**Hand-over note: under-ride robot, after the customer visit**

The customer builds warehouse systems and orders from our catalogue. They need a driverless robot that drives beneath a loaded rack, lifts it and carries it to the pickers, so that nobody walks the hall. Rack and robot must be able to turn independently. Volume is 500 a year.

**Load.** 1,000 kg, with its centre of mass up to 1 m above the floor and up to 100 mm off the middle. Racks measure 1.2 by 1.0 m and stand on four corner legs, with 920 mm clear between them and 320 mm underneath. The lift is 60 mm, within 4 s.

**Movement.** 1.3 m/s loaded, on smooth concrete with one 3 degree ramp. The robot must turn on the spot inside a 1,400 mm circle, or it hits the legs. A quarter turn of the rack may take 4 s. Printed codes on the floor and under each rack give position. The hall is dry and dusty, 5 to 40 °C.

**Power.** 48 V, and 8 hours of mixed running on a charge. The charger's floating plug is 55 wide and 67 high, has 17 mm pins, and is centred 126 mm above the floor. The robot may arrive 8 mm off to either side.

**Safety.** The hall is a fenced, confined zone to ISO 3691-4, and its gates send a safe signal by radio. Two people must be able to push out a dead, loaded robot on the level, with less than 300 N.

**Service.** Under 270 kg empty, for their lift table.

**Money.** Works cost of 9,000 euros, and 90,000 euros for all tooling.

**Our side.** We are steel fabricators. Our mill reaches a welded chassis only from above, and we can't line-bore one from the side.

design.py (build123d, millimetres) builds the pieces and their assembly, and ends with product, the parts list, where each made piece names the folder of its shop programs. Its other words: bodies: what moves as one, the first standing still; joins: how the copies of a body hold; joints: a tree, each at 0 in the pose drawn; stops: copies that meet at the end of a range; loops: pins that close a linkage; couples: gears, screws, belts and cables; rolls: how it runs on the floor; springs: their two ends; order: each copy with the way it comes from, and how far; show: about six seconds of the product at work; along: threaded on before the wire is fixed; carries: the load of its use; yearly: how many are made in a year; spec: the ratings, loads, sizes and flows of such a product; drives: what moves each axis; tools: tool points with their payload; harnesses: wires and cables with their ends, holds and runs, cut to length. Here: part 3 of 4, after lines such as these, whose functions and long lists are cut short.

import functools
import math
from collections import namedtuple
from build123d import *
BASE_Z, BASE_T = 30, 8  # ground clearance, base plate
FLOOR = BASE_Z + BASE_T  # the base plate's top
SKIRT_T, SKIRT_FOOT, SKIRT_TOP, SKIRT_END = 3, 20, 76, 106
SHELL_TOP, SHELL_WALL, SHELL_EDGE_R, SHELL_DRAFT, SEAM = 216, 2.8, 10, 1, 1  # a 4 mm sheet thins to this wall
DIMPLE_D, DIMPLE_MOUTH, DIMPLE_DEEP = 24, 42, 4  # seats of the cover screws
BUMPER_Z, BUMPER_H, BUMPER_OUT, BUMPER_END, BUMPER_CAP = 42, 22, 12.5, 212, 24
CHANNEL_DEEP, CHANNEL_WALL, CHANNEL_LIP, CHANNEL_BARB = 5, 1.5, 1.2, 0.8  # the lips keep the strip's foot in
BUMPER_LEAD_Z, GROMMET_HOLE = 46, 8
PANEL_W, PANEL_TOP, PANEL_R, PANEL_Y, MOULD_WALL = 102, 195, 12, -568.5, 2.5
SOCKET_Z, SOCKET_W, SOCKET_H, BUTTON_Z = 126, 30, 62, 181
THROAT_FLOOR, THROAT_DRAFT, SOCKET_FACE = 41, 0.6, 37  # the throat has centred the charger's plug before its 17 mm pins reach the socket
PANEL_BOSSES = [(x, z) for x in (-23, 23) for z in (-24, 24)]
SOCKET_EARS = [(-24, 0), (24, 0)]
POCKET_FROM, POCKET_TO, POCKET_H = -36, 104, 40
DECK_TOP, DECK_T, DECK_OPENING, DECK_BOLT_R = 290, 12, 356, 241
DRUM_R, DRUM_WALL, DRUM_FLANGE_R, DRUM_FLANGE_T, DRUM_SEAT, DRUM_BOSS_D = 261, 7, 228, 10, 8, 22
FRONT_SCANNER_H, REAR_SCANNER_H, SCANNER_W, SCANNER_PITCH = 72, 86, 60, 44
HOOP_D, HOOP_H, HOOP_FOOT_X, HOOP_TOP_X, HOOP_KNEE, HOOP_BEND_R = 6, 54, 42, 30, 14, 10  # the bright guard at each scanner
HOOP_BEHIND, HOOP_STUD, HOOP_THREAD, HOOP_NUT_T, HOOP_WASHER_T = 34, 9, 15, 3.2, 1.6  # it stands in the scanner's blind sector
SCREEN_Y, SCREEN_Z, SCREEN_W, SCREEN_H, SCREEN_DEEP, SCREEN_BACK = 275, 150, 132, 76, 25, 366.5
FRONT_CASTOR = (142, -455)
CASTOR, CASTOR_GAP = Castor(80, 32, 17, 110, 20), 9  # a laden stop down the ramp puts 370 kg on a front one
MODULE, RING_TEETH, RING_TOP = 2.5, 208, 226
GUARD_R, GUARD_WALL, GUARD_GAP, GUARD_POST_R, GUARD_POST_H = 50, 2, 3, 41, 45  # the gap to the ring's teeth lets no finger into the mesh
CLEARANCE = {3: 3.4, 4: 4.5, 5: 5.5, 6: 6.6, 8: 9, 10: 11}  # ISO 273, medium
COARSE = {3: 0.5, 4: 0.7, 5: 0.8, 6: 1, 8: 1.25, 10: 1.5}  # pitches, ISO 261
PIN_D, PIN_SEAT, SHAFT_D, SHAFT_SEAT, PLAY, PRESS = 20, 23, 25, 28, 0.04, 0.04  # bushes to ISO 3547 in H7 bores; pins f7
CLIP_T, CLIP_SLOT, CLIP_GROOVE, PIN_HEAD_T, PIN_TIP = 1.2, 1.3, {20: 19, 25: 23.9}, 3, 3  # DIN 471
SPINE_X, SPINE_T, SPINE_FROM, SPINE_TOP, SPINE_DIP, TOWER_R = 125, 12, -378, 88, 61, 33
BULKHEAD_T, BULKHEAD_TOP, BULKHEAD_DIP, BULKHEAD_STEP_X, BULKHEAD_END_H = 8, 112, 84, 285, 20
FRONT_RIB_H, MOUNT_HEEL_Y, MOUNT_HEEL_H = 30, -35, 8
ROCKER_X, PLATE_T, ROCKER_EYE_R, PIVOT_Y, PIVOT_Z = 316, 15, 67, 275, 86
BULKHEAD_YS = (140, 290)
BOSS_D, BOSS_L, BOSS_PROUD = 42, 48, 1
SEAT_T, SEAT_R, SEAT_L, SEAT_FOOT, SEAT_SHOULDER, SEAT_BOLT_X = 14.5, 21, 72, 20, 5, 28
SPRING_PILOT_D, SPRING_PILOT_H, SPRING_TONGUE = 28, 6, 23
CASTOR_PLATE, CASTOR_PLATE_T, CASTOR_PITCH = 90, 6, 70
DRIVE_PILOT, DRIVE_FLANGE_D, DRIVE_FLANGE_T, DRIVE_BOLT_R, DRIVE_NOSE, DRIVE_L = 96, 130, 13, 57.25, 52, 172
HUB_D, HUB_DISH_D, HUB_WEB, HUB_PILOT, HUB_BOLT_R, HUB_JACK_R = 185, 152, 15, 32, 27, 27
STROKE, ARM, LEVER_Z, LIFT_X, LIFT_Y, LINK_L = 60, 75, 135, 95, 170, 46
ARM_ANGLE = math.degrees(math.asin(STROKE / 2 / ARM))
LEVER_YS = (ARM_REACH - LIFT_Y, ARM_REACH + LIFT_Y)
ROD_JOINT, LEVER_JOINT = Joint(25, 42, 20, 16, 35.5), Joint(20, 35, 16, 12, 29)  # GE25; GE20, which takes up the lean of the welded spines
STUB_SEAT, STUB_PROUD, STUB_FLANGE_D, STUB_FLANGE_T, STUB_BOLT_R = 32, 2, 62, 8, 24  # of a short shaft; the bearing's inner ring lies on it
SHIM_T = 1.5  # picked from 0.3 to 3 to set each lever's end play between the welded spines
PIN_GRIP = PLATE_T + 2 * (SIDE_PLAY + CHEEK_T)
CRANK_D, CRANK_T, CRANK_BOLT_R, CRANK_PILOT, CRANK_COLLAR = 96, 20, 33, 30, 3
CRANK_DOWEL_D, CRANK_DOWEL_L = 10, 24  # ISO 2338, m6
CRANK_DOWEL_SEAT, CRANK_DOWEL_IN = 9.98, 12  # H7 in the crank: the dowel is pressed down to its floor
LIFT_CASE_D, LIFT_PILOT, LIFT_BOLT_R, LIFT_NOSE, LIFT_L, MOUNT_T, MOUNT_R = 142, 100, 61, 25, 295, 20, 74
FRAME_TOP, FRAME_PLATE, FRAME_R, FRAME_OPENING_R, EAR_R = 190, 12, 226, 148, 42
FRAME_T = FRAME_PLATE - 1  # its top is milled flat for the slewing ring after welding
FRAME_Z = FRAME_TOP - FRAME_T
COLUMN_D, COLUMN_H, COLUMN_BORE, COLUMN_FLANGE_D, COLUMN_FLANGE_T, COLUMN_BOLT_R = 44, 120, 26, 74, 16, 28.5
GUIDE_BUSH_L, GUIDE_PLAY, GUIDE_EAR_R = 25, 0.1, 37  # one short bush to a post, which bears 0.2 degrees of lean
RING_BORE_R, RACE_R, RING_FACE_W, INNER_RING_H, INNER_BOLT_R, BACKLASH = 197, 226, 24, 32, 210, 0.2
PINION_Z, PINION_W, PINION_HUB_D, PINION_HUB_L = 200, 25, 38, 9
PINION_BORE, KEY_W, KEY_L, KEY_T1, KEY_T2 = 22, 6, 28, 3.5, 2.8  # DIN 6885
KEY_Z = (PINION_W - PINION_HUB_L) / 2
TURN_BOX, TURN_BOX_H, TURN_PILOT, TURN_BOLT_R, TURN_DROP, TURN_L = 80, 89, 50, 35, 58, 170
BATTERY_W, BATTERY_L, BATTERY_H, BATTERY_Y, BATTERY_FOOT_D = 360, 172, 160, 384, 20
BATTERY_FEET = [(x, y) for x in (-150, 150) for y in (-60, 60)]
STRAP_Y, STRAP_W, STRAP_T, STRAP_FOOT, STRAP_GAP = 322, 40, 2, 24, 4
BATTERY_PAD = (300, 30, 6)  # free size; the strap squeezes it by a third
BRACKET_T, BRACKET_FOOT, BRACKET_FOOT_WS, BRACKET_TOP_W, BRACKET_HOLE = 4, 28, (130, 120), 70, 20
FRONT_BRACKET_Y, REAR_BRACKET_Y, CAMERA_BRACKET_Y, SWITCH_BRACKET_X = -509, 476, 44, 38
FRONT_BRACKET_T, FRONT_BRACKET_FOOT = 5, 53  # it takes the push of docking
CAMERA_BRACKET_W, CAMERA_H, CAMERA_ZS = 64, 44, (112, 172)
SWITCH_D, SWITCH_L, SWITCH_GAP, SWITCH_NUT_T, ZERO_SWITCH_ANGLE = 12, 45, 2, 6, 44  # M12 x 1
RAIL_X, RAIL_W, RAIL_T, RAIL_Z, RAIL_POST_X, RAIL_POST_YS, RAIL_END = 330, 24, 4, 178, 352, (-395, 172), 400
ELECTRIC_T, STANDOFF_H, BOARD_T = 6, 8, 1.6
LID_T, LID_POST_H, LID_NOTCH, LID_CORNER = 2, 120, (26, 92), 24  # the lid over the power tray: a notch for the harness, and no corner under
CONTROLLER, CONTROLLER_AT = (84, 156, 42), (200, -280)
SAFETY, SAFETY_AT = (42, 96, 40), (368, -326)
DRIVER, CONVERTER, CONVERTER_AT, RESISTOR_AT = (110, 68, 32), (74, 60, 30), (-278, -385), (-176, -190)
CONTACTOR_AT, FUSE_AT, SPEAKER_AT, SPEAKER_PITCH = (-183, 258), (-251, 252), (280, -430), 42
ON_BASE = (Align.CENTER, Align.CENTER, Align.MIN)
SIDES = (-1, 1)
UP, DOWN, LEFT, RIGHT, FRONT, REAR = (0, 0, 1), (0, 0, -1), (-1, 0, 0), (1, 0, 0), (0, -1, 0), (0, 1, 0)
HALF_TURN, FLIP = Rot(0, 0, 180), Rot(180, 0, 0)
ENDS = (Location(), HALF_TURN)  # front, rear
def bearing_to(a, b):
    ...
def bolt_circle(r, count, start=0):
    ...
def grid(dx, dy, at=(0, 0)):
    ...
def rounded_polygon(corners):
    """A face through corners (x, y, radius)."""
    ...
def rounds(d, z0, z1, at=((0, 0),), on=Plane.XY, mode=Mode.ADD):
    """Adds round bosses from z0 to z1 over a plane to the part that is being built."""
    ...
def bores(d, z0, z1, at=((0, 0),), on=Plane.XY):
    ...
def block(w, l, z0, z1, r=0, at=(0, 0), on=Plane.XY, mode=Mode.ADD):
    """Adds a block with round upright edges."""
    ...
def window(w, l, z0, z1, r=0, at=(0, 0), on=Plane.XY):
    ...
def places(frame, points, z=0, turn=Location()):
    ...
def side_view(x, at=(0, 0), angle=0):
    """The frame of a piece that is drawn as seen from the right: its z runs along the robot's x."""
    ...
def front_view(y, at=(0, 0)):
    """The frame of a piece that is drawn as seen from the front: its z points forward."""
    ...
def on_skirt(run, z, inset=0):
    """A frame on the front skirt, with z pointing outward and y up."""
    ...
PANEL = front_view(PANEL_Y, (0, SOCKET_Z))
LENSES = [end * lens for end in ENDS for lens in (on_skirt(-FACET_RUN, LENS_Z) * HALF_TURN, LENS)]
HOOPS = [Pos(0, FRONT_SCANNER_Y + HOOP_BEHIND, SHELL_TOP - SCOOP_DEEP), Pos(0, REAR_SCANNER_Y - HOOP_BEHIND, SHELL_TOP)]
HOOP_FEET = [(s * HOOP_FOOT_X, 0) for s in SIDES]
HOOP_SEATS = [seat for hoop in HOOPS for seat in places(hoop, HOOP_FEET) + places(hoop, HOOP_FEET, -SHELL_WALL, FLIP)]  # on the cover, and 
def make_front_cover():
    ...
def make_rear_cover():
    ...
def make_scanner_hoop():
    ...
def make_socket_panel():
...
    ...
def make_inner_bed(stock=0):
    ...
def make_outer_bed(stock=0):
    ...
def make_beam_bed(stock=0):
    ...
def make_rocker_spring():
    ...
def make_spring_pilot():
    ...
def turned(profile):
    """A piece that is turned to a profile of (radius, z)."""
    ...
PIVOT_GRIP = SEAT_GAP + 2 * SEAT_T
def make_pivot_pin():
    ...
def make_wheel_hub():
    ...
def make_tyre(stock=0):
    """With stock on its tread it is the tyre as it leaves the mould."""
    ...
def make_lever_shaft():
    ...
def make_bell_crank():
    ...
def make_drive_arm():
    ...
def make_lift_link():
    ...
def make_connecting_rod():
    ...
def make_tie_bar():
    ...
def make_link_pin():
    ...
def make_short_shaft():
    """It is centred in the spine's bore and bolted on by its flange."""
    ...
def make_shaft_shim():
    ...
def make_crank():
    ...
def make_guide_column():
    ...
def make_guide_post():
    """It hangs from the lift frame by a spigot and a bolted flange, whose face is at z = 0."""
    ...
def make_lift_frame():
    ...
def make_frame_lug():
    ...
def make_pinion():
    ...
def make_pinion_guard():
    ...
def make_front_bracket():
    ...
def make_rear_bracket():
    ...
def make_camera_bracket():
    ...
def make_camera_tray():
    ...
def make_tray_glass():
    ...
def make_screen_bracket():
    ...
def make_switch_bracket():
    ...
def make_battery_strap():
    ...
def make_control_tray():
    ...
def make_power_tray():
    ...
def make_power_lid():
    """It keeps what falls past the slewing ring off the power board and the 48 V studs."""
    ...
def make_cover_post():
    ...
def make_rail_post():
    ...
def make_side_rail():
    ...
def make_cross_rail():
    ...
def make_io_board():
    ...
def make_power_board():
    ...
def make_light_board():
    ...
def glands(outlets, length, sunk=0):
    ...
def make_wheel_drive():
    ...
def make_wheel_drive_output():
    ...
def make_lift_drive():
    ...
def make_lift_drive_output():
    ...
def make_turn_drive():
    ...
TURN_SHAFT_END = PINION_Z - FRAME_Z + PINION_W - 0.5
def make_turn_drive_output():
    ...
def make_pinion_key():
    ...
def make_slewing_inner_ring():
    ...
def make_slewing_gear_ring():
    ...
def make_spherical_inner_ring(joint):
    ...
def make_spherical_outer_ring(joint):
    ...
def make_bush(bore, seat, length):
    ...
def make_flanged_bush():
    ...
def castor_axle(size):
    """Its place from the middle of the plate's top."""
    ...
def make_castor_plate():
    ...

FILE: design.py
def make_castor_fork(size):
    trail, drop = castor_axle(size)
    with BuildPart() as fork:
        rounds(54, -18, -CASTOR_PLATE_T - 0.1)
        rounds(66, -25, -17.5)
        with BuildSketch(Plane.YZ):
            add(rounded_polygon([(-28, -24, 0), (trail - 9, drop - 15, 12), (trail + 18, drop - 15, 12), (30, -24, 0)]))
        extrude(amount=CASTOR_GAP / 2 - 0.2, both=True)
        bores(size.axle_d + 0.1, -CASTOR_GAP, CASTOR_GAP, [(trail, drop)], Plane.YZ)
    return fork.part


def make_castor_wheels(size):
    with BuildPart() as wheels:
        with Locations([(0, 0, s * (CASTOR_GAP + size.wheel_w) / 2) for s in SIDES]):
            Cylinder(size.wheel_d / 2, size.wheel_w)
        fillet(wheels.edges().filter_by(GeomType.CIRCLE), 4)
        Cylinder(size.axle_d / 2, CASTOR_GAP + 2 * size.wheel_w + 2)
    return wheels.part


# ---------------------------------------------------------------- bought electric units

SOCKET_RISE = 6
PLUGS = {"XT60": (15.5, 8.2, 8), "MR60": (19, 8, 8), "SB50": (35.5, 16, 15), "RJ45": (13.5, 13, 13), "XT30": (10.2, 5.2, 6),
         "XT90": (21, 10, 10), **{f"Micro-Fit 2x{n}": (3 * n + 0.9, 6.9, 6) for n in (2, 5, 6, 9, 10)}}  # wide, thick, depth in the socket
# Sockets in each unit's frame: (plug, middle of the mouth, way out, way along the row of pins)
DRIVER_SOCKETS = {name: (plug, (x, 0, DRIVER[2] + SOCKET_RISE), UP, REAR) for name, plug, x in (
    ("supply", "XT90", -40), ("bus", "Micro-Fit 2x5", -20), ("chopper", "XT60", -3), ("motor", "MR60", 14), ("encoder", "Micro-Fit 2x6", 34))}
SAFETY_SOCKETS = {name: (plug, (0, y, SAFETY[2] + SOCKET_RISE), UP, RIGHT) for name, plug, y in (("inputs", "Micro-Fit 2x9", 14), ("outputs", "Micro-Fit 2x10", 34))}
CONTROLLER_SOCKETS = {"supply": ("Micro-Fit 2x2", (24, 0, CONTROLLER[2] + SOCKET_RISE), UP, REAR),
                      **{f"lan{k + 1}": ("RJ45", (-20, 24 * k - 48, CONTROLLER[2] + SOCKET_RISE), UP, REAR) for k in range(5)}}
CONVERTER_SOCKETS = {"in": ("XT30", (-22, 0, CONVERTER[2] + SOCKET_RISE), UP, REAR), "out": ("Micro-Fit 2x2", (22, 0, CONVERTER[2] + SOCKET_RISE), UP, REAR)}
BATTERY_SOCKETS = {"main": ("SB50", (-BATTERY_W / 2 - SOCKET_RISE, -12, 128), LEFT, REAR),
                   "charge": ("XT60", (-BATTERY_W / 2 - SOCKET_RISE, 28, 140), LEFT, REAR),
                   "data": ("Micro-Fit 2x2", (-BATTERY_W / 2 - SOCKET_RISE, 52, 140), LEFT, REAR)}
COIL_SOCKET = ("Micro-Fit 2x2", (-23, -14, 30), UP, RIGHT)
SCREEN_SOCKETS = {name: (plug, (-SCREEN_W / 2 - SOCKET_RISE, z, 12), LEFT, REAR) for name, plug, z in (("screen", "Micro-Fit 2x2", -8), ("screen data", "RJ45", 14))}
STUDS = [(-9, 0), (9, 0)]  # M5, on contactor, fuse holder and charging socket
CONTACTOR_H, FUSE_H, SOCKET_BACK, RING_T = 46, 12, -67, 2


def sockets(table):
    for plug, at, out, row in table.values():
        (w, t, deep), mouth = PLUGS[plug], Plane(at, x_dir=row, z_dir=out)
        block(w + 4, t + 4, -SOCKET_RISE, 0, 1, on=mouth)
        window(w + 0.6, t + 0.6, -deep - 0.5, 0, on=mouth)
        block(w - 4, 1.5, -deep - 0.5, -1, on=mouth)  # the row of contacts


def cased_unit(size, foot, feet, table):
    with BuildPart() as unit:
        block(size[0], size[1], 0, size[2], 3)
        chamfer(unit.faces().sort_by(Axis.Z)[-1].edges(), 1)
        block(*foot, 0, UNIT_FOOT, 3)
        bores(CLEARANCE[4], 0, UNIT_FOOT, feet)
        sockets(table)
    return unit.part


def make_servo_driver():
    return cased_unit(DRIVER, (DRIVER[0] + 18, DRIVER[1] - 8), DRIVER_FEET, DRIVER_SOCKETS)


def make_controller():
    case = cased_unit(CONTROLLER, (58, CONTROLLER[1] + 18), CONTROLLER_FEET, CONTROLLER_SOCKETS)
    with BuildPart() as controller:
        add(case)
        rounds(6.35, CONTROLLER[2], CONTROLLER[2] + 7, ANTENNA_AT)  # SMA, 1/4-36
    return controller.part


def make_antenna():
    return turned([(3.175, 0), (5, 0), (5, 24), (4, 28), (3.2, 84), (2, 86), (0, 86), (0, 8), (3.175, 8)])


def make_converter():
    return cased_unit(CONVERTER, (CONVERTER[0] + 18, 24), CONVERTER_FEET, CONVERTER_SOCKETS)


def make_safety_controller():
    return cased_unit(SAFETY, (24, SAFETY[1] + 18), SAFETY_FEET, SAFETY_SOCKETS)


RESISTOR_OUTLET = ((0, -24, 30), UP)


def make_braking_resistor():
    with BuildPart() as resistor:
        block(47, 66, 0, UNIT_FOOT)
        block(27, 66, 0, 24)
        for z in (8, 13, 18):
            for s in SIDES:
                window(6, 66, z, z + 2.5, at=(13.5 * s, 0))  # fins
        glands([RESISTOR_OUTLET], 6)
        bores(CLEARANCE[4], 0, UNIT_FOOT, RESISTOR_FEET)
    return resistor.part


def studded_unit(width, height):
    with BuildPart() as unit:
        block(58, 16, 0, UNIT_FOOT, 6)
        block(38, width, 0, height, width / 3)
        rounds(5, height, height + 10, STUDS)
        bores(CLEARANCE[4], 0, UNIT_FOOT, SMALL_FEET)
    return unit.part


def make_contactor():
    case, (x, y, mouth) = studded_unit(38, CONTACTOR_H), COIL_SOCKET[1]
    with BuildPart() as contactor:
        add(case)
        block(20, 12, mouth - SOCKET_RISE - 10, mouth - SOCKET_RISE, 1, (x + 4, y))
        sockets({"coil": COIL_SOCKET})
    return contactor.part


def make_main_fuse():
    return studded_unit(22, FUSE_H)


def make_battery():
    with BuildPart() as battery:
        block(BATTERY_W, BATTERY_L, 0, BATTERY_H, 8)
        fillet(battery.faces().sort_by(Axis.Z)[-1].edges(), 4)
        rounds(BATTERY_FOOT_D, -5, 0, BATTERY_FEET)
        for s in SIDES:
            window(26, 84, BATTERY_H - 18, BATTERY_H, 10, (s * 135, 16))  # grips
        sockets(BATTERY_SOCKETS)
    return battery.part

def make_charging_socket():
    face = -SOCKET_FACE
    with BuildPart() as socket:
        block(SOCKET_W, SOCKET_H, SOCKET_BACK, face, 4)
        chamfer(socket.faces().sort_by(Axis.Z)[-1].edges(), 1.5)
        block(60, 20, BEHIND_BRACKET - 4, BEHIND_BRACKET, 5)
        bores(CLEARANCE[4], BEHIND_BRACKET - 4, BEHIND_BRACKET, SOCKET_EARS)
        bores(11, face - 18, face, [(0, -19), (0, 19)])  # power contacts
        bores(4, face - 12, face, grid(11, 11))  # pilot contacts
        rounds(5, SOCKET_BACK - 10, SOCKET_BACK, [(y, x) for x, y in STUDS])
    return socket.part


SCANNER_BASES = (31, 44)  # heights: front, rear
SCANNER_SOCKETS = [[(plug, (s * (SCANNER_W / 2 + 5), y, 7), (s, 0, 0), UP) for plug, y in (("M8 8", -10), ("M8 4", 10))]
                   for s in (1, -1)]  # system cable and Ethernet, toward the robot's right


def make_scanner_base(height, plugs):
    with BuildPart() as base:
        block(SCANNER_W, SCANNER_W, 0, height, 5)
        chamfer(base.faces().sort_by(Axis.Z)[-1].edges(), 1.5)
        glands([(at, out) for _, at, out, _ in plugs], 5)
        bores(3, 0, 8, grid(SCANNER_PITCH, SCANNER_PITCH))
    return base.part


def make_scanner_head(d, height):
    with BuildPart() as head:
        Cone(d / 2 + 1, d / 2 - 1, height, align=ON_BASE)
        fillet(head.edges().sort_by(Axis.Z)[-1], 4)
    return head.part


CAMERA_OUTLET = ((0, -32, 0), FRONT)


def make_camera():
    with BuildPart() as camera:
        block(50, CAMERA_BRACKET_Y + 24, -CAMERA_H / 2, CAMERA_H / 2, 3, (0, (CAMERA_BRACKET_Y - 24) / 2))
        rounds(40, CAMERA_H / 2, CAMERA_H / 2 + 7)  # ring light
        bores(18, CAMERA_H / 2 + 2, CAMERA_H / 2 + 7)  # lens
        bores(4, CAMERA_H / 2 + 6, CAMERA_H / 2 + 7, bolt_circle(14.5, 8))
        glands([CAMERA_OUTLET], 8)
        bores(4, -CAMERA_BRACKET_Y, 10 - CAMERA_BRACKET_Y, CAMERA_HOLES, Plane.XZ)
    return camera.part


def make_screen():
    with BuildPart() as screen:
        block(SCREEN_W, SCREEN_H, 0, SCREEN_DEEP, 5)
        window(96, 55, SCREEN_DEEP - 2, SCREEN_DEEP, 1)
        sockets(SCREEN_SOCKETS)
        bores(4, 0, 10, SCREEN_HOLES)
    return screen.part


def make_screen_glass():
    with BuildPart() as glass:
        block(96, 55, SCREEN_DEEP - 2, SCREEN_DEEP - 0.5, 1)
    return glass.part


SPEAKER_TAGS = (0, 26, 14)


def make_speaker():
    basket = turned([(22, 0), (23, 0), (23, 4), (15, 18), (20, 18), (20, 32), (0, 32), (0, 9), (7, 11)])
    with BuildPart() as speaker:
        block(52, 52, 0, UNIT_FOOT, 5)
        bores(44, 0, UNIT_FOOT)
        add(basket)
        block(14, 12, SPEAKER_TAGS[2] - 1, SPEAKER_TAGS[2] + 1, at=(0, SPEAKER_TAGS[1] - 6))
        bores(CLEARANCE[3], 0, UNIT_FOOT, grid(SPEAKER_PITCH, SPEAKER_PITCH))
    return speaker.part


def make_proximity_switch():
    with BuildPart() as switch:
        rounds(SWITCH_D, 0, SWITCH_L - 5)
        rounds(8, SWITCH_L - 5, SWITCH_L)  # M8 socket
    return switch.part


STOP_DEEP, STOP_TRAVEL, BUTTON_DEEP, BUTTON_TRAVEL = 28, 4, 30, 2


def make_stop_body():
    with BuildPart() as body:
        rounds(20, 1, 6)
        fillet(body.edges().sort_by(Axis.Z)[-1], 1.2)
        rounds(16, -9.5, 1)
        rounds(15, -STOP_DEEP, -9.5)  # two contact blocks
        bores(13.2, -2 - STOP_TRAVEL, 6)
        window(7.5, 7.5, -STOP_DEEP, 6.5 - STOP_DEEP)  # Micro-Fit 2x2
    return body.part


def make_stop_head():
    with BuildPart() as head:
        rounds(30, 11, 23)
        fillet(head.edges().sort_by(Axis.Z)[-1], 6)
        bores(3, 11, 23, bolt_circle(15.5, 10))  # grip for the twist release
        rounds(13.1, -2, 11)
    return head.part


def make_stop_plate():
    with BuildPart() as plate:
        block(46, POCKET_H - 4, 0, 1, 2)
        bores(16.2, 0, 1)
    return plate.part


def make_power_button():
    with BuildPart() as button:
        rounds(22, 0, 2)
        chamfer(button.edges().sort_by(Axis.Z)[-1], 1)
        rounds(19, -16, 0)
        rounds(17, -BUTTON_DEEP, -16)
        bores(17, -2 - BUTTON_TRAVEL, 2)
        window(10.5, 7.5, -BUTTON_DEEP, 6.5 - BUTTON_DEEP)  # Micro-Fit 2x3
    return button.part


def make_button_cap():
    with BuildPart() as cap:
        rounds(16.9, -2, 2.3)
        fillet(cap.edges().sort_by(Axis.Z)[-1], 0.6)
    return cap.part


SERVICE_DEEP = 14


def make_service_socket():
    with BuildPart() as socket:
        rounds(19, 0, 3)
        rounds(15, 3, 6)  # its screw plug
        chamfer(socket.edges().sort_by(Axis.Z)[-1], 1)
        window(15, 1.6, 4.5, 6)
        rounds(16, -10, 0)
        rounds(12, -SERVICE_DEEP, -10)
        window(7.9, 6.3, -SERVICE_DEEP, 5.5 - SERVICE_DEEP)  # JST XH 2
    return socket.part


def make_grommet():
    bore, groove, rim_r, lip = GROMMET_HOLE / 2 - 1.5, GROMMET_HOLE / 2, GROMMET_HOLE / 2 + 1.5, 1.2
    return turned([(bore, lip), (bore, -SKIRT_T - lip), (rim_r, -SKIRT_T - lip), (rim_r, -SKIRT_T), (groove, -SKIRT_T), (groove, 0), (rim_r, 0), (rim_r, lip)])


def make_battery_pad():
    with BuildPart() as pad:
        Box(*BATTERY_PAD, align=(Align.CENTER, Align.CENTER, Align.MAX))
    return pad.part


MOUNT_H, STICK_ON_H = 8, 4.5


def make_tie_mount():
    with BuildPart() as mount:
        block(22, 15, 0, MOUNT_H, 2)
        window(6, 15, 4.5, 6.5)  # the tie passes under the saddle
        bores(8.2, 2, MOUNT_H)
        bores(CLEARANCE[4], 0, 2)
    return mount.part


def make_stick_on_mount():
    with BuildPart() as mount:
        block(19, 19, 0, 1.5, 2)
        block(9, 9, 0, STICK_ON_H, 1)
        window(5, 9, 1.5, 3.3)
    return mount.part


# ---------------------------------------------------------------- fasteners

def screw(profile, key, top):
    """A screw from its turned profile, with a hexagon socket in its top."""
    blank = turned(profile)
    with BuildPart() as part:
        add(blank)
        with BuildSketch(Plane.XY.offset(top)):
            RegularPolygon(key / 2, 6, major_radius=False)
        extrude(amount=-0.6 * key, mode=Mode.SUBTRACT)
    return part.part


def shank(d, length):
    return [(0, -length), (0.4 * d, -length), (d / 2, 0.1 * d - length)]


@functools.cache
def make_cap_screw(d, length):
    head, key = {4: (3.5, 3), 5: (4.25, 4), 6: (5, 5), 8: (6.5, 6), 10: (8, 8)}[d]  # ISO 4762
    return screw([*shank(d, length), (d / 2, 0), (head, 0), (head, 0.9 * d), (head - 0.1 * d, d), (0, d)], key, d)


@functools.cache
def make_button_screw(d, length):
    head, high, key = (0.95 if d < 6 else 0.875) * d, 0.55 * d, {3: 2, 4: 2.5, 5: 3, 6: 4, 8: 5}[d]  # ISO 7380
    return screw([*shank(d, length), (d / 2, 0), (head, 0), (head, 0.2 * high), (0.8 * head, 0.65 * high), (0.48 * head, high), (0, high)], key, high)


@functools.cache
def make_countersunk_screw(d, length):
    head, key = 1.12 * d, {5: 3, 6: 4, 8: 5, 10: 6}[d]  # ISO 10642
    return screw([*shank(d, length), (d / 2, d / 2 - head), (head, 0), (0, 0)], key, 0)


@functools.cache
def make_tapping_screw(length):
    return screw([(0, -length), (0.3, -length), (1.45, 2.3 - length), (1.45, 0), (2.75, 0), (2.75, 1.4), (1.8, 2.4), (0, 2.4)], 2, 2.4)


@functools.cache
def make_washer(bore, d, t):
    return turned([(bore / 2, 0), (d / 2, 0), (d / 2, t), (bore / 2, t)])


@functools.cache
def make_nut(d, flats, t):
    with BuildPart() as nut:
        with BuildSketch():
            RegularPolygon(flats / 2, 6, major_radius=False)
            Circle(d / 2, mode=Mode.SUBTRACT)
        extrude(amount=t)
    return nut.part


@functools.cache
def make_dowel(d, length):
    with BuildPart() as dowel:
        rounds(d, 0, length)
        chamfer(dowel.edges().filter_by(GeomType.CIRCLE), 0.1 * d)
    return dowel.part


@functools.cache
def make_circlip(d):
    inner, back, lug = CLIP_GROOVE[d] / 2, {20: 2.6, 25: 3}[d], {20: 4, 25: 4.4}[d]  # DIN 471
    with BuildPart() as clip:
        with BuildSketch():
            with Locations((0, 0.2 * back)):
                Circle(inner + 0.8 * back)
            Rectangle(12, inner + lug, align=(Align.CENTER, Align.MAX))
            Circle(inner + lug, mode=Mode.INTERSECT)
            Circle(inner, mode=Mode.SUBTRACT)
            Rectangle(4, 2 * inner, align=(Align.CENTER, Align.MAX), mode=Mode.SUBTRACT)
            with Locations([(4 * s, -inner - 1.3) for s in SIDES]):
                Circle(1, mode=Mode.SUBTRACT)
        extrude(amount=CLIP_T)
    return clip.part


def make_standoff(d, flats, height, stud):
    undercut = 1.5 * COARSE[d]
    with BuildPart() as standoff:
        rounds(1.18 * flats, 0, height)
        chamfer(standoff.edges().filter_by(GeomType.CIRCLE), 0.08 * flats)
        with BuildSketch():
            RegularPolygon(flats / 2, 6, major_radius=False, rotation=30)
        extrude(amount=height, mode=Mode.INTERSECT)
        bores(d, height - 2 * d, height)
        rounds(d - 1.3 * COARSE[d], -undercut, 0)
        rounds(d, -stud, -undercut)
        chamfer(standoff.edges().group_by(Axis.Z)[0], 0.1 * d)
    return standoff.part


# ---------------------------------------------------------------- the robot

def copies(piece, frames):
    return [frame * piece for frame in frames]


def on_each(frames, points=((0, 0),), z=0, turn=Location()):
    return [place for frame in frames for place in places(frame, points, z, turn)]


if __name__ == "__main__":
    assembly = Compound(children=[
        Pos(0, 0, BASE_Z) * make_base_plate(),  # Base plate-1
        *copies(make_spine(), [side_view(-SPINE_X - SPINE_T), side_view(SPINE_X)]),  # Spine
        *copies(make_bulkhead(), [front_view(y + BULKHEAD_T / 2) for y in BULKHEAD_YS]),  # Bulkhead
        front_view(SPINE_FROM + SPINE_T, (0, FLOOR + FRONT_RIB_H / 2)) * make_front_rib(),  # Front rib-1
        *copies(make_inner_bed(), [side_view(s * BED_XS[0] - PLATE_T / 2) for s in SIDES]),  # Inner bed
        *copies(make_outer_bed(), [side_view(s * BED_XS[1] - PLATE_T / 2) for s in SIDES]),  # Outer bed
        *copies(make_beam_bed(), [front_view(y + PLATE_T / 2) for y in BEAM_BED_YS]),  # Beam bed
        LIFT_DRIVE * make_motor_mount(),  # Motor mount-1
        *copies(make_skirt(), ENDS),  # Skirt
        *copies(make_skirt_gusset(), GUSSETS),  # Skirt gusset
        *copies(make_grommet(), [end * BUMPER_LEAD for end in ENDS]),  # Grommet
        *copies(make_bumper_channel(), ENDS),  # Bumper channel
        *copies(make_bumper_strip(), ENDS),  # Bumper strip
        *copies(make_button_screw(3, 6), [end * on_skirt(run, BUMPER_Z, -CHANNEL_WALL) for end in ENDS for run in channel_screw_runs()]),  # Channel screw

        *copies(make_rocker(), [side_view(-ROCKER_X - PLATE_T), side_view(ROCKER_X)]),  # Rocker
        front_view(FRONT_CASTOR[1] + PLATE_T / 2) * make_castor_beam(),  # Castor beam-1
        *copies(make_pivot_boss(), PIVOTS),  # Pivot boss
        *copies(make_rocker_pad(), [CASTORS[0] * Pos(0, 0, PLATE_T) * Rot(0, 180, 0), CASTORS[1]]),  # Rocker pad
        *copies(make_castor_pad(), CASTORS[2:]),  # Castor pad
        *copies(make_flanged_bush(), [p * turn * Pos(0, 0, BOSS_L / 2) for p in PIVOTS for turn in (FLIP, Location())]),  # Pivot bush
        *copies(make_pivot_seat(), SEATS),  # Pivot seat
        *copies(make_cap_screw(8, 35), on_each([seat * FROM_ABOVE.location for seat in SEATS], SEAT_BOLTS, SEAT_SHOULDER)),  # Seat screw
        *copies(make_rocker_spring(), places(Location(), SPRING_AT, FLOOR)),  # Rocker spring
        *copies(make_spring_pilot(), places(Location(), SPRING_AT, FLOOR)),  # Spring pilot
        *copies(make_cap_screw(5, 12), places(Location(), SPRING_AT, FLOOR + SPRING_PILOT_H)),  # Pilot screw
        *copies(make_pivot_pin(), on_each(PIVOTS, z=-PIVOT_GRIP / 2)),  # Pivot pin
        *copies(make_circlip(SHAFT_D), on_each(PIVOTS, z=PIVOT_GRIP / 2 + 0.15)),  # Pivot circlip
        *copies(make_cap_screw(4, 5), on_each(PIVOTS, [(PIVOT_KEEPER, 0)], -PIVOT_GRIP / 2, FLIP)),  # Pivot keeper screw
        *copies(make_castor_plate(), CASTORS),  # Castor plate
        *copies(make_castor_fork(CASTOR), CASTORS),  # Castor fork
        *copies(make_castor_wheels(CASTOR), [castor * side_view(0, castor_axle(CASTOR)) for castor in CASTORS]),  # Castor wheels
        *copies(make_cap_screw(8, 16), on_each(CASTORS, grid(CASTOR_PITCH, CASTOR_PITCH), -CASTOR_PLATE_T, FLIP)),  # Castor screw
        *copies(make_wheel_drive(), DRIVES),  # Wheel drive
        *copies(make_wheel_drive_output(), DRIVES),  # Wheel drive output
        *copies(make_cap_screw(8, 25), on_each(DRIVES, bolt_circle(DRIVE_BOLT_R, 8, 22.5), -DRIVE_FLANGE_T, FLIP)),  # Wheel drive screw
        *copies(make_wheel_hub(), HUBS),  # Wheel hub
        *copies(make_tyre(), HUBS),  # Tyre
        *copies(make_cap_screw(5, 25), on_each(HUBS, bolt_circle(HUB_BOLT_R, 8, 22.5), HUB_WEB)),  # Wheel screw

        *copies(make_lever_shaft(), [side_view(0, (y, LEVER_Z)) for y in LEVER_YS]),  # Lever shaft
        *copies(make_bell_crank(), [side_view(s * LIFT_X - PLATE_T / 2, (y, LEVER_Z), ARM_ANGLE) for y in LEVER_YS for s in SIDES]),  # Bell crank
        *copies(make_drive_arm(), [side_view(x, (LEVER_YS[0], LEVER_Z), ARM_ANGLE) for x in CHEEKS]),  # Drive arm
        *copies(make_spherical_outer_ring(LEVER_JOINT), on_each(TOWERS, z=-STUB_PROUD - LEVER_JOINT.width / 2)),  # Lever outer ring
        *copies(make_spherical_inner_ring(LEVER_JOINT), on_each(TOWERS, z=-STUB_PROUD - LEVER_JOINT.width / 2)),  # Lever inner ring
        *copies(make_short_shaft(), on_each(TOWERS, z=SPINE_T + SHIM_T, turn=FLIP)),  # Short shaft
        *copies(make_shaft_shim(), on_each(TOWERS, z=SPINE_T)),  # Shaft shim
        *copies(make_cap_screw(6, 20), on_each(TOWERS, STUB_BOLTS, SPINE_T + SHIM_T + STUB_FLANGE_T)),  # Short shaft screw
        *copies(make_lift_link(), [side_view(s * LIFT_X + x, tip) for tip in TIPS for s in SIDES for x in CHEEKS]),  # Lift link
        *copies(make_tie_bar(), [side_view(s * LIFT_X + x, HEELS[0]) for s in SIDES for x in CHEEKS]),  # Tie bar
        *copies(make_bush(PIN_D, PIN_SEAT, PLATE_T), on_each(EYES, z=-PLATE_T / 2, turn=Rot(0, 0, 45))),  # Eye bush
        *copies(make_link_pin(), on_each(EYES, z=-PIN_GRIP / 2)),  # Link pin
        *copies(make_circlip(PIN_D), on_each(EYES, z=PIN_GRIP / 2 + 0.15)),  # Link circlip
        *copies(make_cap_screw(4, 5), on_each(EYES, [(LINK_KEEPER, 0)], -PIN_GRIP / 2, FLIP)),  # Link keeper screw
        side_view(-PLATE_T / 2, CRANK_PIN, bearing_to(CRANK_PIN, HEELS[0])) * make_connecting_rod(),  # Connecting rod-1
        side_view(0, CRANK_PIN) * make_spherical_outer_ring(ROD_JOINT),  # Spherical outer ring-1
        side_view(0, CRANK_PIN) * make_spherical_inner_ring(ROD_JOINT),  # Spherical inner ring-1
        CRANK * make_crank(),  # Crank-1
        side_view(ROD_JOINT.width / 2 + 0.05, CRANK_PIN) * make_circlip(SHAFT_D),  # Crank circlip-1
        CRANK * Pos(CRANK_R, 0, CRANK_DOWEL_IN - CRANK_DOWEL_L) * make_dowel(CRANK_DOWEL_D, CRANK_DOWEL_L),  # Crank dowel-1
        *copies(make_cap_screw(10, 25), places(CRANK, CRANK_BOLTS, CRANK_T - 11)),  # Crank screw
        LIFT_DRIVE * make_lift_drive(),  # Lift drive-1
        CRANK * Pos(0, 0, -LIFT_NOSE) * make_lift_drive_output(),  # Lift drive output-1
        *copies(make_cap_screw(10, 35), places(LIFT_DRIVE, LIFT_BOLTS, MOUNT_T)),  # Lift drive screw
        *copies(make_guide_column(), COLUMNS),  # Guide column
        *copies(make_bush(SHAFT_D, SHAFT_SEAT, GUIDE_BUSH_L), on_each(COLUMNS, z=COLUMN_H - GUIDE_BUSH_L - 1)),  # Guide bush
        *copies(make_guide_post(), GUIDE_POSTS),  # Guide post
        *copies(make_washer(8.4, 16, 1.6), COLUMN_SCREWS),  # Column washer
        *copies(make_button_screw(8, 25), on_each(COLUMN_SCREWS, z=1.6)),  # Column screw
        Pos(0, 0, FRAME_Z) * make_lift_frame(),  # Lift frame-1
        *copies(make_frame_lug(), [side_view(s * LIFT_X - PLATE_T / 2, at) for at in LUG_PINS for s in SIDES]),  # Frame lug
        *copies(make_cap_screw(8, 20), GUIDE_POST_SCREWS),  # Guide post screw

        Pos(0, 0, FRAME_TOP) * make_slewing_inner_ring(),  # Slewing inner ring-1
        Pos(0, 0, FRAME_TOP) * make_slewing_gear_ring(),  # Slewing gear ring-1
        *copies(make_dowel(8, 20), places(Location(), INNER_DOWELS, FRAME_Z + 1) + places(Location(), DRUM_DOWELS, RING_TOP - 12)),  # Ring dowel
        *copies(make_washer(8.4, 16, 1.6), places(Location(), INNER_BOLTS, FRAME_TOP + INNER_RING_H)),  # Ring washer
        *copies(make_cap_screw(8, 45), places(Location(), INNER_BOLTS, FRAME_TOP + INNER_RING_H + 1.6)),  # Ring screw
        TURN_DRIVE * make_turn_drive(),  # Turn drive-1
        TURN_DRIVE * PINION_TURN * make_turn_drive_output(),  # Turn drive output-1
        *copies(make_cap_screw(6, 20), places(TURN_DRIVE, bolt_circle(TURN_BOLT_R, 4, 45), FRAME_T)),  # Turn drive screw
        PINION * make_pinion(),  # Pinion-1
        PINION * side_view(PINION_BORE / 2 - KEY_T1, (0, KEY_Z), 90) * make_pinion_key(),  # Pinion key-1
        PINION * Pos(0, 0, PINION_W) * make_washer(9, 28, 3),  # Pinion washer-1
        PINION * Pos(0, 0, PINION_W + 3) * make_button_screw(8, 20),  # Pinion screw-1
        *copies(make_standoff(4, 7, GUARD_POST_H, 8), places(GUARD, GUARD_HOLES, -GUARD_POST_H)),  # Guard standoff
        GUARD * make_pinion_guard(),  # Pinion guard-1
        *copies(make_button_screw(4, 8), places(GUARD, GUARD_HOLES, GUARD_WALL)),  # Guard screw
        Pos(0, 0, RING_TOP) * make_drum(),  # Drum-1
        *copies(make_cap_screw(8, 20), places(Location(), DRUM_BOLTS, RING_TOP + DRUM_SEAT)),  # Drum screw
        Pos(0, 0, DECK_TOP - DECK_T) * make_deck(),  # Deck-1
        *copies(make_countersunk_screw(10, 60), places(Location(), bolt_circle(DECK_BOLT_R, 6), DECK_TOP)),  # Deck screw
        CAMERA_TRAY * make_camera_tray(),  # Camera tray-1
        CAMERA_TRAY * make_tray_glass(),  # Tray glass-1
        *copies(make_button_screw(4, 10), places(CAMERA_TRAY, TRAY_HOLES, 0, FLIP)),  # Camera tray screw

        make_front_cover(),  # Front cover-1
        make_rear_cover(),  # Rear cover-1
        *copies(make_cover_post(), places(Location(), POST_AT, FLOOR)),  # Cover post
        *copies(make_washer(5.3, 15, 1), places(Location(), POST_AT, SHELL_TOP - DIMPLE_DEEP)),  # Cover washer
        *copies(make_button_screw(5, 12), places(Location(), POST_AT, SHELL_TOP - DIMPLE_DEEP + 1)),  # Cover screw
        *copies(make_scanner_hoop(), HOOPS),  # Scanner hoop
        *copies(make_washer(6.4, 18, HOOP_WASHER_T), HOOP_SEATS),  # Hoop washer
        *copies(make_nut(HOOP_D, 10, HOOP_NUT_T), on_each(HOOP_SEATS, z=HOOP_WASHER_T)),  # Hoop nut
        *copies(make_stop_pocket(), STOPS),  # Stop pocket
        *copies(make_stop_plate(), STOPS),  # Stop plate
        *copies(make_stop_body(), STOPS),  # Stop body
        *copies(make_stop_head(), STOPS),  # Stop head
        *copies(make_nut(16, 19, 4), on_each(STOPS, z=-MOULD_WALL - 4)),  # Stop nut
        PANEL * make_socket_panel(),  # Socket panel-1
        *copies(make_tapping_screw(13), places(PANEL, PANEL_BOSSES, BEHIND_BRACKET, FLIP)),  # Panel screw
        PANEL * make_charging_socket(),  # Charging socket-1
        *copies(make_button_screw(4, 8), places(PANEL, SOCKET_EARS, BEHIND_BRACKET - 4, FLIP)),  # Socket screw
        BUTTON * make_power_button(),  # Power button-1
        BUTTON * make_button_cap(),  # Button cap-1
        BUTTON * Pos(0, 0, -MOULD_WALL - 3) * make_nut(19, 22, 3),  # Button nut-1
        SERVICE * make_service_socket(),  # Service socket-1
        SERVICE * Pos(0, 0, -SHELL_WALL - 4.04) * make_nut(16, 19, 4),  # Service nut-1
        *copies(make_corner_lens(), LENSES),  # Corner lens
        *copies(make_light_board(), LIGHTS),  # Light board
        *copies(make_tapping_screw(9.5), on_each(LIGHTS, LIGHT_HOLES, 0, FLIP)),  # Light screw

        FRONT_BRACKET * make_front_bracket(),  # Front bracket-1
        REAR_BRACKET * make_rear_bracket(),  # Rear bracket-1
        CAMERA_BRACKET * make_camera_bracket(),  # Camera bracket-1
        SCREEN_BRACKET * make_screen_bracket(),  # Screen bracket-1
        *copies(make_cap_screw(6, 12), FRONT_BRACKET_SCREWS),  # Front bracket screw
        *copies(make_button_screw(4, 10), BRACKET_SCREWS),  # Bracket screw
        SCANNERS[0] * make_scanner_base(SCANNER_BASES[0], SCANNER_SOCKETS[0]),  # Front scanner-1
        SCANNERS[0] * Pos(0, 0, SCANNER_BASES[0]) * make_scanner_head(36, FRONT_SCANNER_H - SCANNER_BASES[0]),  # Front scanner head-1
        SCANNERS[1] * make_scanner_base(SCANNER_BASES[1], SCANNER_SOCKETS[1]),  # Rear scanner-1
        SCANNERS[1] * Pos(0, 0, SCANNER_BASES[1]) * make_scanner_head(54, REAR_SCANNER_H - SCANNER_BASES[1]),  # Rear scanner head-1
        *copies(make_button_screw(3, 10), [place for scanner, t in zip(SCANNERS, (FRONT_BRACKET_T, BRACKET_T))
                                           for place in places(scanner, grid(SCANNER_PITCH, SCANNER_PITCH), -t, FLIP)]),  # Scanner screw
        *copies(make_camera(), CAMERAS),  # Camera

        *copies(make_button_screw(4, 10), on_each([c * front_view(CAMERA_BRACKET_Y) for c in CAMERAS], CAMERA_HOLES, -BRACKET_T, FLIP)),  # Camera screw
        SCREEN * make_screen(),  # Screen-1
        SCREEN * make_screen_glass(),  # Screen glass-1
        *copies(make_button_screw(4, 10), places(SCREEN, SCREEN_HOLES, -BRACKET_T, FLIP)),  # Screen screw
        SWITCH_BRACKET * make_switch_bracket(),  # Switch bracket-1
        *copies(make_button_screw(5, 10), SWITCH_SCREWS),  # Switch bracket screw
        *copies(make_proximity_switch(), SWITCHES),  # Proximity switch
        *copies(make_nut(SWITCH_D, 18, SWITCH_NUT_T), SWITCH_NUTS),  # Switch nut
        SPEAKER * make_speaker(),  # Speaker-1
        *copies(make_button_screw(3, 8), SPEAKER_SCREWS),  # Speaker screw

        BATTERY * make_battery(),  # Battery-1
        Pos(0, STRAP_Y, FLOOR) * make_battery_strap(),  # Battery strap-1
        Pos(0, STRAP_Y, FLOOR + BATTERY_H + STRAP_GAP) * make_battery_pad(),  # Battery pad-1
        *copies(make_button_screw(5, 10), STRAP_SCREWS),  # Strap screw
        *copies(make_servo_driver(), DRIVERS),  # Servo driver
        CONVERTER_PLACE * make_converter(),  # Converter-1
        TRAYS[0] * make_control_tray(),  # Control tray-1
        TRAYS[1] * make_power_tray(),  # Power tray-1
        *copies(make_cap_screw(5, 12), TRAY_SCREWS),  # Tray screw
        *copies(make_standoff(5, 8, LID_POST_H, 13), LID_POSTS),  # Lid standoff
        TRAYS[1] * Pos(0, 0, ELECTRIC_T + LID_POST_H) * make_power_lid(),  # Power lid-1
        *copies(make_button_screw(5, 10), on_each(LID_POSTS, z=LID_POST_H + LID_T)),  # Lid screw
        SAFETY_PLACE * make_safety_controller(),  # Safety controller-1
        RESISTOR * make_braking_resistor(),  # Braking resistor-1
        CONTROLLER_PLACE * make_controller(),  # Controller-1
        *copies(make_antenna(), places(CONTROLLER_PLACE, ANTENNA_AT, CONTROLLER[2])),  # Antenna
        CONTACTOR * make_contactor(),  # Contactor-1
        FUSE * make_main_fuse(),  # Main fuse-1
        *copies(make_cap_screw(4, 8), UNIT_SCREWS),  # Unit screw
        *copies(make_standoff(3, 5.5, STANDOFF_H, 6), STANDOFFS),  # Standoff
        BOARDS[0] * make_io_board(),  # IO board-1
        BOARDS[1] * make_power_board(),  # Power board-1
        *copies(make_button_screw(3, 6), on_each(STANDOFFS, z=STANDOFF_H + BOARD_T)),  # Board screw
        *copies(make_rail_post(), places(Location(), RAIL_POST_AT, FLOOR)),  # Rail post
        *copies(make_countersunk_screw(6, 20), places(Location(), POST_AT + RAIL_POST_AT, BASE_Z, FLIP)),  # Post screw
        *copies(make_side_rail(), [Pos(-RAIL_X, 0, RAIL_Z + RAIL_T) * Rot(0, 180, 0), Pos(RAIL_X, 0, RAIL_Z)]),  # Side rail
        Pos(0, RAIL_POST_YS[0], RAIL_Z + RAIL_T) * make_cross_rail(),  # Cross rail-1
        *copies(make_button_screw(5, 16), [Pos(x, y, RAIL_Z + RAIL_T * (2 if y < 0 else 1)) for x, y in RAIL_POST_AT]),  # Rail screw
        *copies(make_tie_mount(), MOUNTS),  # Tie mount
        *copies(make_button_screw(4, 8), on_each(MOUNTS, z=2)),  # Tie mount screw
        MOTOR_TIE * make_stick_on_mount(),  # Stick-on mount-1
    ])


# ---------------------------------------------------------------- pieces

def named(piece, *numbers):
    return [f"{piece}-{n}" for n in numbers]


def lot(piece, count, k=1):
    """The k-th lot of so many copies."""
    return named(piece, *range((k - 1) * count + 1, k * count + 1))


def point(frame, at=(0, 0, 0)):
    return [round(v, 3) for v in (frame * Pos(at)).position]


def way(frame, along=UP):
    return [round(v, 5) for v in (frame * Pos(along)).position - frame.position]


def thread(d, z0, z1, at=((0, 0),), male=False, pitch=None, on=Plane.XY):
    pitch = pitch or COARSE[d]
    return [{"male": male, "d": d, "pitch": pitch, "from": point(on.location, (x, y, z0)), "to": point(on.location, (x, y, z1))} for x, y in at]


def unit(name, material, finish, grams, threads=None):
    return {"bought": name, "material": material, "finish": finish, "grams": grams, **({"threads": threads} if threads else {})}


ORANGE, BLACK, ZINC = "#ff5212 paint", "#1d2024 paint", "zinc steel"
S355, S235, ALLOY, ALUMINIUM = "structural steel S355", "mild steel S235", "alloy steel 42CrMo4", "aluminium 6061-T6"
MADE = [
    (S355, BLACK, ["Base plate", "Spine", "Bulkhead", "Front rib", "Motor mount", "Rocker", "Castor beam", "Pivot boss", "Castor pad",
                   "Lever shaft", "Bell crank", "Drive arm", "Lift frame", "Frame lug", "Skirt gusset", "Rocker pad", "Inner bed", "Outer bed", "Beam bed"]),
    (S355, ZINC, ["Lift link", "Tie bar", "Connecting rod", "Pivot seat"]),
    ("spring steel", BLACK, ["Rocker spring"]),
    ("stainless steel 304", "stainless steel", ["Scanner hoop"]),
    (S235, BLACK, ["Skirt"]),
    (S235, ZINC, ["Shaft shim", "Front bracket", "Rear bracket", "Camera bracket", "Screen bracket", "Switch bracket", "Spring pilot",
                  "Battery strap", "Side rail", "Cross rail"]),
    (ALLOY, "blackened steel", ["Pivot pin", "Link pin", "Short shaft", "Crank", "Guide post"]),
    ("case-hardening steel 16MnCr5", "blackened steel", ["Pinion"]),
    (ALUMINIUM, "aluminium", ["Guide column", "Cover post", "Rail post", "Control tray", "Power tray"]),
    (ALUMINIUM, "black anodised aluminium", ["Wheel hub"]),
    ("aluminium A356", "#55585e paint", ["Deck"]),
    ("aluminium 5052-H32", "#55585e paint", ["Camera tray"]),
    ("aluminium 6063-T6", "black anodised aluminium", ["Bumper channel"]),
    ("aluminium A356", "#2c2f34 paint", ["Drum"]),
    ("ABS", ORANGE, ["Front cover", "Rear cover", "Socket panel", "Stop pocket"]),
    ("ABS", "black plastic", ["Pinion guard"]),
    ("PC V0", "clear", ["Power lid"]),
    ("PC", "#161c3c plastic", ["Corner lens"]),  # smoked blue
    ("TPU", "black rubber", ["Tyre"]),
    ("FR4", "green plastic", ["IO board", "Power board", "Light board"]),
]
STANDARD = {  # from M6 up, screws are of class 10.9
    "ISO4762 M4x5": ["Link keeper screw", "Pivot keeper screw"], "ISO4762 M4x8": ["Unit screw"], "ISO4762 M5x12": ["Tray screw", "Pilot screw"],
    "ISO4762 M5x25": ["Wheel screw"], "ISO4762 M6x12": ["Front bracket screw"], "ISO4762 M6x20": ["Short shaft screw", "Turn drive screw"],
    "ISO4762 M8x16": ["Castor screw"], "ISO4762 M8x20": ["Guide post screw", "Drum screw"], "ISO4762 M8x35": ["Seat screw"],
    "ISO4762 M8x25": ["Wheel drive screw"], "ISO4762 M8x45": ["Ring screw"], "ISO4762 M10x25": ["Crank screw"], "ISO4762 M10x35": ["Lift drive screw"],
    "ISO7380 M3x6": ["Channel screw", "Board screw"], "ISO7380 M3x8": ["Speaker screw"], "ISO7380 M3x10": ["Scanner screw"],
    "ISO7380 M4x8": ["Socket screw", "Tie mount screw", "Guard screw"], "ISO7380 M4x10": ["Bracket screw", "Camera screw", "Screen screw", "Camera tray screw"],
    "ISO7380 M5x10": ["Switch bracket screw", "Strap screw", "Lid screw"], "ISO7380 M5x12": ["Cover screw"], "ISO7380 M5x16": ["Rail screw"],
    "ISO7380 M8x20": ["Pinion screw"], "ISO7380 M8x25": ["Column screw"], "ISO10642 M6x20": ["Post screw"], "ISO10642 M10x60": ["Deck screw"],
    "TAPPING 2.9x13": ["Panel screw"], "TAPPING 2.9x9.5": ["Light screw"], "ISO7089 M8": ["Ring washer", "Column washer"], "ISO4035 M12x1": ["Switch nut"],
    "ISO4035 M6": ["Hoop nut"], "ISO2338 8x20": ["Ring dowel"], "ISO2338 10x24": ["Crank dowel"],
}
WHEEL_UNIT = "wheel drive: servo motor 48 V 750 W 3000 rpm with brake and encoder, on a planetary reducer 20:1, IP54"
LIFT_UNIT = ("lift gearmotor: servo motor 48 V 750 W 3000 rpm with brake and encoder, on a planetary reducer 250:1, 500 Nm, "
             "flange output in a crossed-roller bearing for 15 kN radial and 900 Nm of tilt")
TURN_UNIT = "turn gearmotor: servo motor 48 V 400 W 3000 rpm with brake and encoder, on a right-angle planetary reducer 50:1, size 80, 80 Nm"
SLEWING_UNIT = "four-point ball slewing bearing 394 x 525 x 36, sealed, outer gear module 2.5, 208 teeth"
CASTOR_UNIT = "heavy twin-wheel swivel castor 80 x 32 mm, polyurethane on steel, 550 kg, plate 90 x 90"
JOINT_UNIT, LEVER_JOINT_UNIT = (f"spherical plain bearing GE{j.bore}, {j.bore} x {j.d} x {j.width}, PTFE lined" for j in (ROD_JOINT, LEVER_JOINT))
STOP_UNIT = "emergency stop button 16 mm, 30 mm head, twist release, 2 NC, one-piece body"
BUTTON_UNIT = "panel push button 19 mm, momentary, 2 NO, lit cap 24 V"
FRONT_SCANNER_UNIT, REAR_SCANNER_UNIT = (f"obstacle laser scanner 270 degrees, {reach} m, 16 field sets by 4 inputs, 2 outputs, 24 V 4 W, Ethernet, M8 sockets"
                                         for reach in (3, 4))
SCREEN_UNIT = "touch screen 4.3 inch, 24 V 4 W, Ethernet"
BUSH_STOCK = ("mild steel strip with sintered bronze and PTFE lining", "tin-plated steel")
CLIP_STOCK = ("spring steel", "blackened spring steel")
PIECES = {
    **{name: {"folder": name.lower().replace(" ", "_"), "material": material, "finish": finish} for material, finish, names in MADE for name in names},
    **{name: {"bought": size} for size, names in STANDARD.items() for name in names},
    "Wheel drive": unit(WHEEL_UNIT, "steel", "black paint", 5200),
    "Wheel drive output": unit(WHEEL_UNIT, "steel", "bright steel", 1100, thread(5, DRIVE_NOSE, DRIVE_NOSE - 13, bolt_circle(HUB_BOLT_R, 8, 22.5))),
    "Lift drive": unit(LIFT_UNIT, "steel", "black paint", 11500, thread(10, 0, -20, LIFT_BOLTS)),
    "Lift drive output": unit(LIFT_UNIT, "steel", "bright steel", 2200, thread(10, LIFT_NOSE, LIFT_NOSE - 20, CRANK_BOLTS)),
    "Turn drive": unit(TURN_UNIT, "steel", "black paint", 4200, thread(6, 0, -12, bolt_circle(TURN_BOLT_R, 4, 45))),
    "Turn drive output": unit(TURN_UNIT, "steel", "bright steel", 320, thread(8, TURN_SHAFT_END, TURN_SHAFT_END - 19)),
    "Slewing inner ring": unit(SLEWING_UNIT, ALLOY, "blackened steel", 8800),
    "Slewing gear ring": unit(SLEWING_UNIT, ALLOY, "blackened steel", 8900, thread(8, RING_TOP - FRAME_TOP, RING_TOP - FRAME_TOP - 15, DRUM_BOLTS)),
    "Castor plate": unit(CASTOR_UNIT, "steel", ZINC, 480),
    "Castor fork": unit(CASTOR_UNIT, "steel", ZINC, 560),
    "Castor wheels": unit(CASTOR_UNIT, "polyurethane on steel", "dark grey plastic", 1100),
    "Spherical inner ring": unit(JOINT_UNIT, "bearing steel 100Cr6", "bright steel", 60),
    "Spherical outer ring": unit(JOINT_UNIT, "bearing steel 100Cr6", "bright steel", 55),
    "Lever inner ring": unit(LEVER_JOINT_UNIT, "bearing steel 100Cr6", "bright steel", 35),
    "Lever outer ring": unit(LEVER_JOINT_UNIT, "bearing steel 100Cr6", "bright steel", 30),
    "Pivot bush": unit("flanged composite bush 25 x 28 x 21.5, flange 35", *BUSH_STOCK, 24),
    "Eye bush": unit("wrapped composite bush 20 x 23 x 15", *BUSH_STOCK, 11.4),
    "Guide bush": unit("wrapped composite bush 25 x 28 x 25", *BUSH_STOCK, 23.5),
    **dict.fromkeys(["Pivot circlip", "Crank circlip"], unit("shaft circlip DIN 471 25 x 1.2, groove 23.9 x 1.3", *CLIP_STOCK, 1.9)),
    "Link circlip": unit("shaft circlip DIN 471 20 x 1.2, groove 19 x 1.3", *CLIP_STOCK, 1.3),
    "Pinion key": unit("parallel key DIN6885 A 6 x 6 x 28, steel C45", "steel C45", "bright steel", 7.5),
    "Pinion washer": unit("large or penny washer ISO7094 M8, 28 x 3, zinc steel", "steel", ZINC, 13),
    "Cover washer": unit("large or penny washer ISO7093 M5, 15 x 1, zinc steel", "steel", ZINC, 1.2),
    "Hoop washer": unit("large or penny washer ISO7093 M6, 18 x 1.6, zinc steel", "steel", ZINC, 2.8),
    "Standoff": unit("male-female hexagon standoff M3 x 8 + 6, 5.5 across flats, brass", "brass", "brass", 1.8,
                     thread(3, -0.75, -6, male=True) + thread(3, STANDOFF_H, STANDOFF_H - 6)),
    "Guard standoff": unit("male-female hexagon standoff M4 x 45 + 8, 7 across flats, zinc steel", "steel", ZINC, 15,
                           thread(4, -1.05, -8, male=True) + thread(4, GUARD_POST_H, GUARD_POST_H - 8)),
    "Lid standoff": unit("male-female hexagon standoff M5 x 120 + 13, 8 across flats, zinc steel", "steel", ZINC, 52,
                         thread(5, -1.2, -13, male=True) + thread(5, LID_POST_H, LID_POST_H - 10)),
    "Tie mount": unit("screw-down saddle mount for cable ties, 22 x 15, M4", "PA6", "white plastic", 1.6),
    "Stick-on mount": unit("self-adhesive mount for cable ties, 19 x 19", "PA6", "white plastic", 0.9),
    "Bumper strip": unit("safety edge 22 x 11, EPDM, with 8.2 kohm end resistor and lead", "rubber EPDM", "black rubber", 260),
    "Grommet": unit("rubber grommet, bore 5, for a hole of 8 in a wall of 3", "rubber EPDM", "black rubber", 0.3),
    "Battery pad": unit("self-adhesive EPDM foam strip 300 x 30 x 6", "foam EPDM", "black rubber", 8),
    "Stop body": unit(STOP_UNIT, "PA6", "black plastic", 10, thread(16, 0, -9.5, male=True, pitch=1)),
    "Stop head": unit(STOP_UNIT, "PA6", "red plastic", 6),
    **dict.fromkeys(["Stop nut", "Service nut"], unit("panel nut M16 x 1", "PA6", "grey plastic", 0.6, thread(16, 0, 4, pitch=1))),
    "Service socket": unit("panel socket M12, A-coded, 3 A, with screw plug and a JST XH header behind", "PA6", "black plastic", 6,
                           thread(16, 0, -10, male=True, pitch=1)),
    "Stop plate": unit("yellow backing plate for a 16 mm stop button, 46 x 36", "PC", "#f5b400 plastic", 1.7),
    "Power button": unit(BUTTON_UNIT, "stainless steel 304", "stainless steel", 22, thread(19, 0, -16, male=True, pitch=1)),
    "Button cap": unit(BUTTON_UNIT, "PC", "#dfe4ff plastic", 1.2),
    "Button nut": unit("panel nut M19 x 1", "brass", "nickel", 3.5, thread(19, 0, 3, pitch=1)),
    "Charging socket": unit("docking charge socket, 2 poles 60 V 40 A, with bridged pilot contacts", "PBT-GF30 V0", "black plastic", 110),
    "Front scanner": unit(FRONT_SCANNER_UNIT, "aluminium", "#c3ccd4 paint", 120, thread(3, 0, 8, grid(SCANNER_PITCH, SCANNER_PITCH))),
    "Front scanner head": unit(FRONT_SCANNER_UNIT, "PC", "black plastic", 35),
    "Rear scanner": unit(REAR_SCANNER_UNIT, "aluminium", "#c3ccd4 paint", 180, thread(3, 0, 8, grid(SCANNER_PITCH, SCANNER_PITCH))),
    "Rear scanner head": unit(REAR_SCANNER_UNIT, "PC", "black plastic", 70),
    "Camera": unit("code-reading camera with ring light, power over Ethernet, 5 W", "aluminium", "dark grey paint", 220,
                   thread(4, -CAMERA_BRACKET_Y, 10 - CAMERA_BRACKET_Y, CAMERA_HOLES, on=Plane.XZ)),
    "Tray glass": unit("round sight glass 140 x 3, toughened, anti-reflection coated", "glass", "clear", 115),
    "Screen": unit(SCREEN_UNIT, "ABS", "black plastic", 220, thread(4, 0, 10, SCREEN_HOLES)),
    "Screen glass": unit(SCREEN_UNIT, "glass", "#5b84b4 plastic", 20),
    "Proximity switch": unit("inductive safety proximity switch M12 x 1, 4 mm, 2 OSSD outputs, 24 V, with M8 socket", "brass", "nickel", 25,
                             thread(SWITCH_D, 0, SWITCH_L - 5, male=True, pitch=1)),
    "Speaker": unit("loudspeaker 52 mm square, 8 ohm, 5 W", "steel", ZINC, 105),
    "Battery": unit("LiFePO4 battery pack 48 V 40 Ah, 15 cells, with BMS protection, main contactor, thermistors, fused charge port and CAN",
                    "steel", "#2f4f7f paint", 19000),
    "Servo driver": unit("servo driver 48 V, 20 A rated, 60 A peak, CANopen Safety with safe speed and position, two-channel reference input, "
                         "safe torque off, quick-stop input, braking chopper, brake output with its own supply and release inputs", "aluminium", "dark grey paint", 320),
    "Safety controller": unit("safety controller 24 V 3 W, PL d: inputs for stop buttons, 2 safety edges, 2 scanners, 2 safety switches, reset and contactor "
                              "feedback; CANopen Safety; speed monitor; 8 field outputs; force-guided relay outputs 4 A, at once and delayed", "PC", "#f5c400 plastic", 190),
    "Braking resistor": unit("aluminium-housed braking resistor 2 ohm 100 W, 2.5 kJ a pulse, with leads", "aluminium", "gold anodised aluminium", 115),
    "Converter": unit("DC-DC converter 48 V to 24 V, 200 W", "aluminium", "aluminium", 260),
    "Controller": unit("vehicle controller 24 V 15 W with Wi-Fi, inertial sensor, CAN and 5 Ethernet ports with PoE", "aluminium", "grey paint", 650,
                       thread(6.35, CONTROLLER[2], CONTROLLER[2] + 7, ANTENNA_AT, male=True, pitch=0.706)),
    "Antenna": unit("Wi-Fi stub antenna, SMA", "TPE", "black plastic", 8, thread(6.35, 0, 8, pitch=0.706)),
    "Contactor": unit("DC contactor 60 V 80 A, coil 24 V 4 W, with mirror contact, coil socket and stud boots", "PBT-GF30 V0", "black plastic", 150),
    "Main fuse": unit("bolt-down fuse 58 V 50 A in its holder, with stud boots", "PBT-GF30 V0", "red plastic", 40),
}
PIECES["Deck screw"]["finish"] = PIECES["Wheel screw"]["finish"] = "blackened steel"
PIECES["Lift frame"]["threads"] = thread(SWITCH_D, FRAME_T, 0, [ZERO_AT], pitch=1)
PIECES["Scanner hoop"]["threads"] = thread(HOOP_D, -HOOP_STUD, HOOP_THREAD - HOOP_STUD, HOOP_FEET, male=True)

# ---------------------------------------------------------------- bodies, joins and joints

HAND_NAMES = {1: "left", 2: "right"}
CORNERS = {1: "front left", 2: "front right", 3: "rear left", 4: "rear right"}  # of the lift
CASTOR_NAMES = {1: "rear left", 2: "rear right", 3: "front left", 4: "front right"}
CARRIERS = {1: "left rocker", 2: "right rocker", 3: "castor beam", 4: "castor beam"}
CARRIER_PLATES = {1: "Rocker-1", 2: "Rocker-2", 3: "Castor beam-1", 4: "Castor beam-1"}
PADS = {1: "Rocker pad-1", 2: "Rocker pad-2", 3: "Castor pad-1", 4: "Castor pad-2"}
LEVERS = {1: "front lever", 2: "rear lever"}
END_NAMES = {1: "front", 2: "rear"}
COVERS = {1: "Front cover-1", 2: "Rear cover-1"}
TIP, HEEL, LUG, ROD_EYE = 0, 4, 8, 13  # eyes are numbered by corner, after these


def pinned(*eyes):
    return named("Link pin", *eyes) + named("Link circlip", *eyes) + named("Link keeper screw", *eyes)


def castor_part(k, part):
    return f"Castor {part}-{k}"


def castor_parts(k):
    return [PADS[k], castor_part(k, "plate"), *lot("Castor screw", 4, k)]
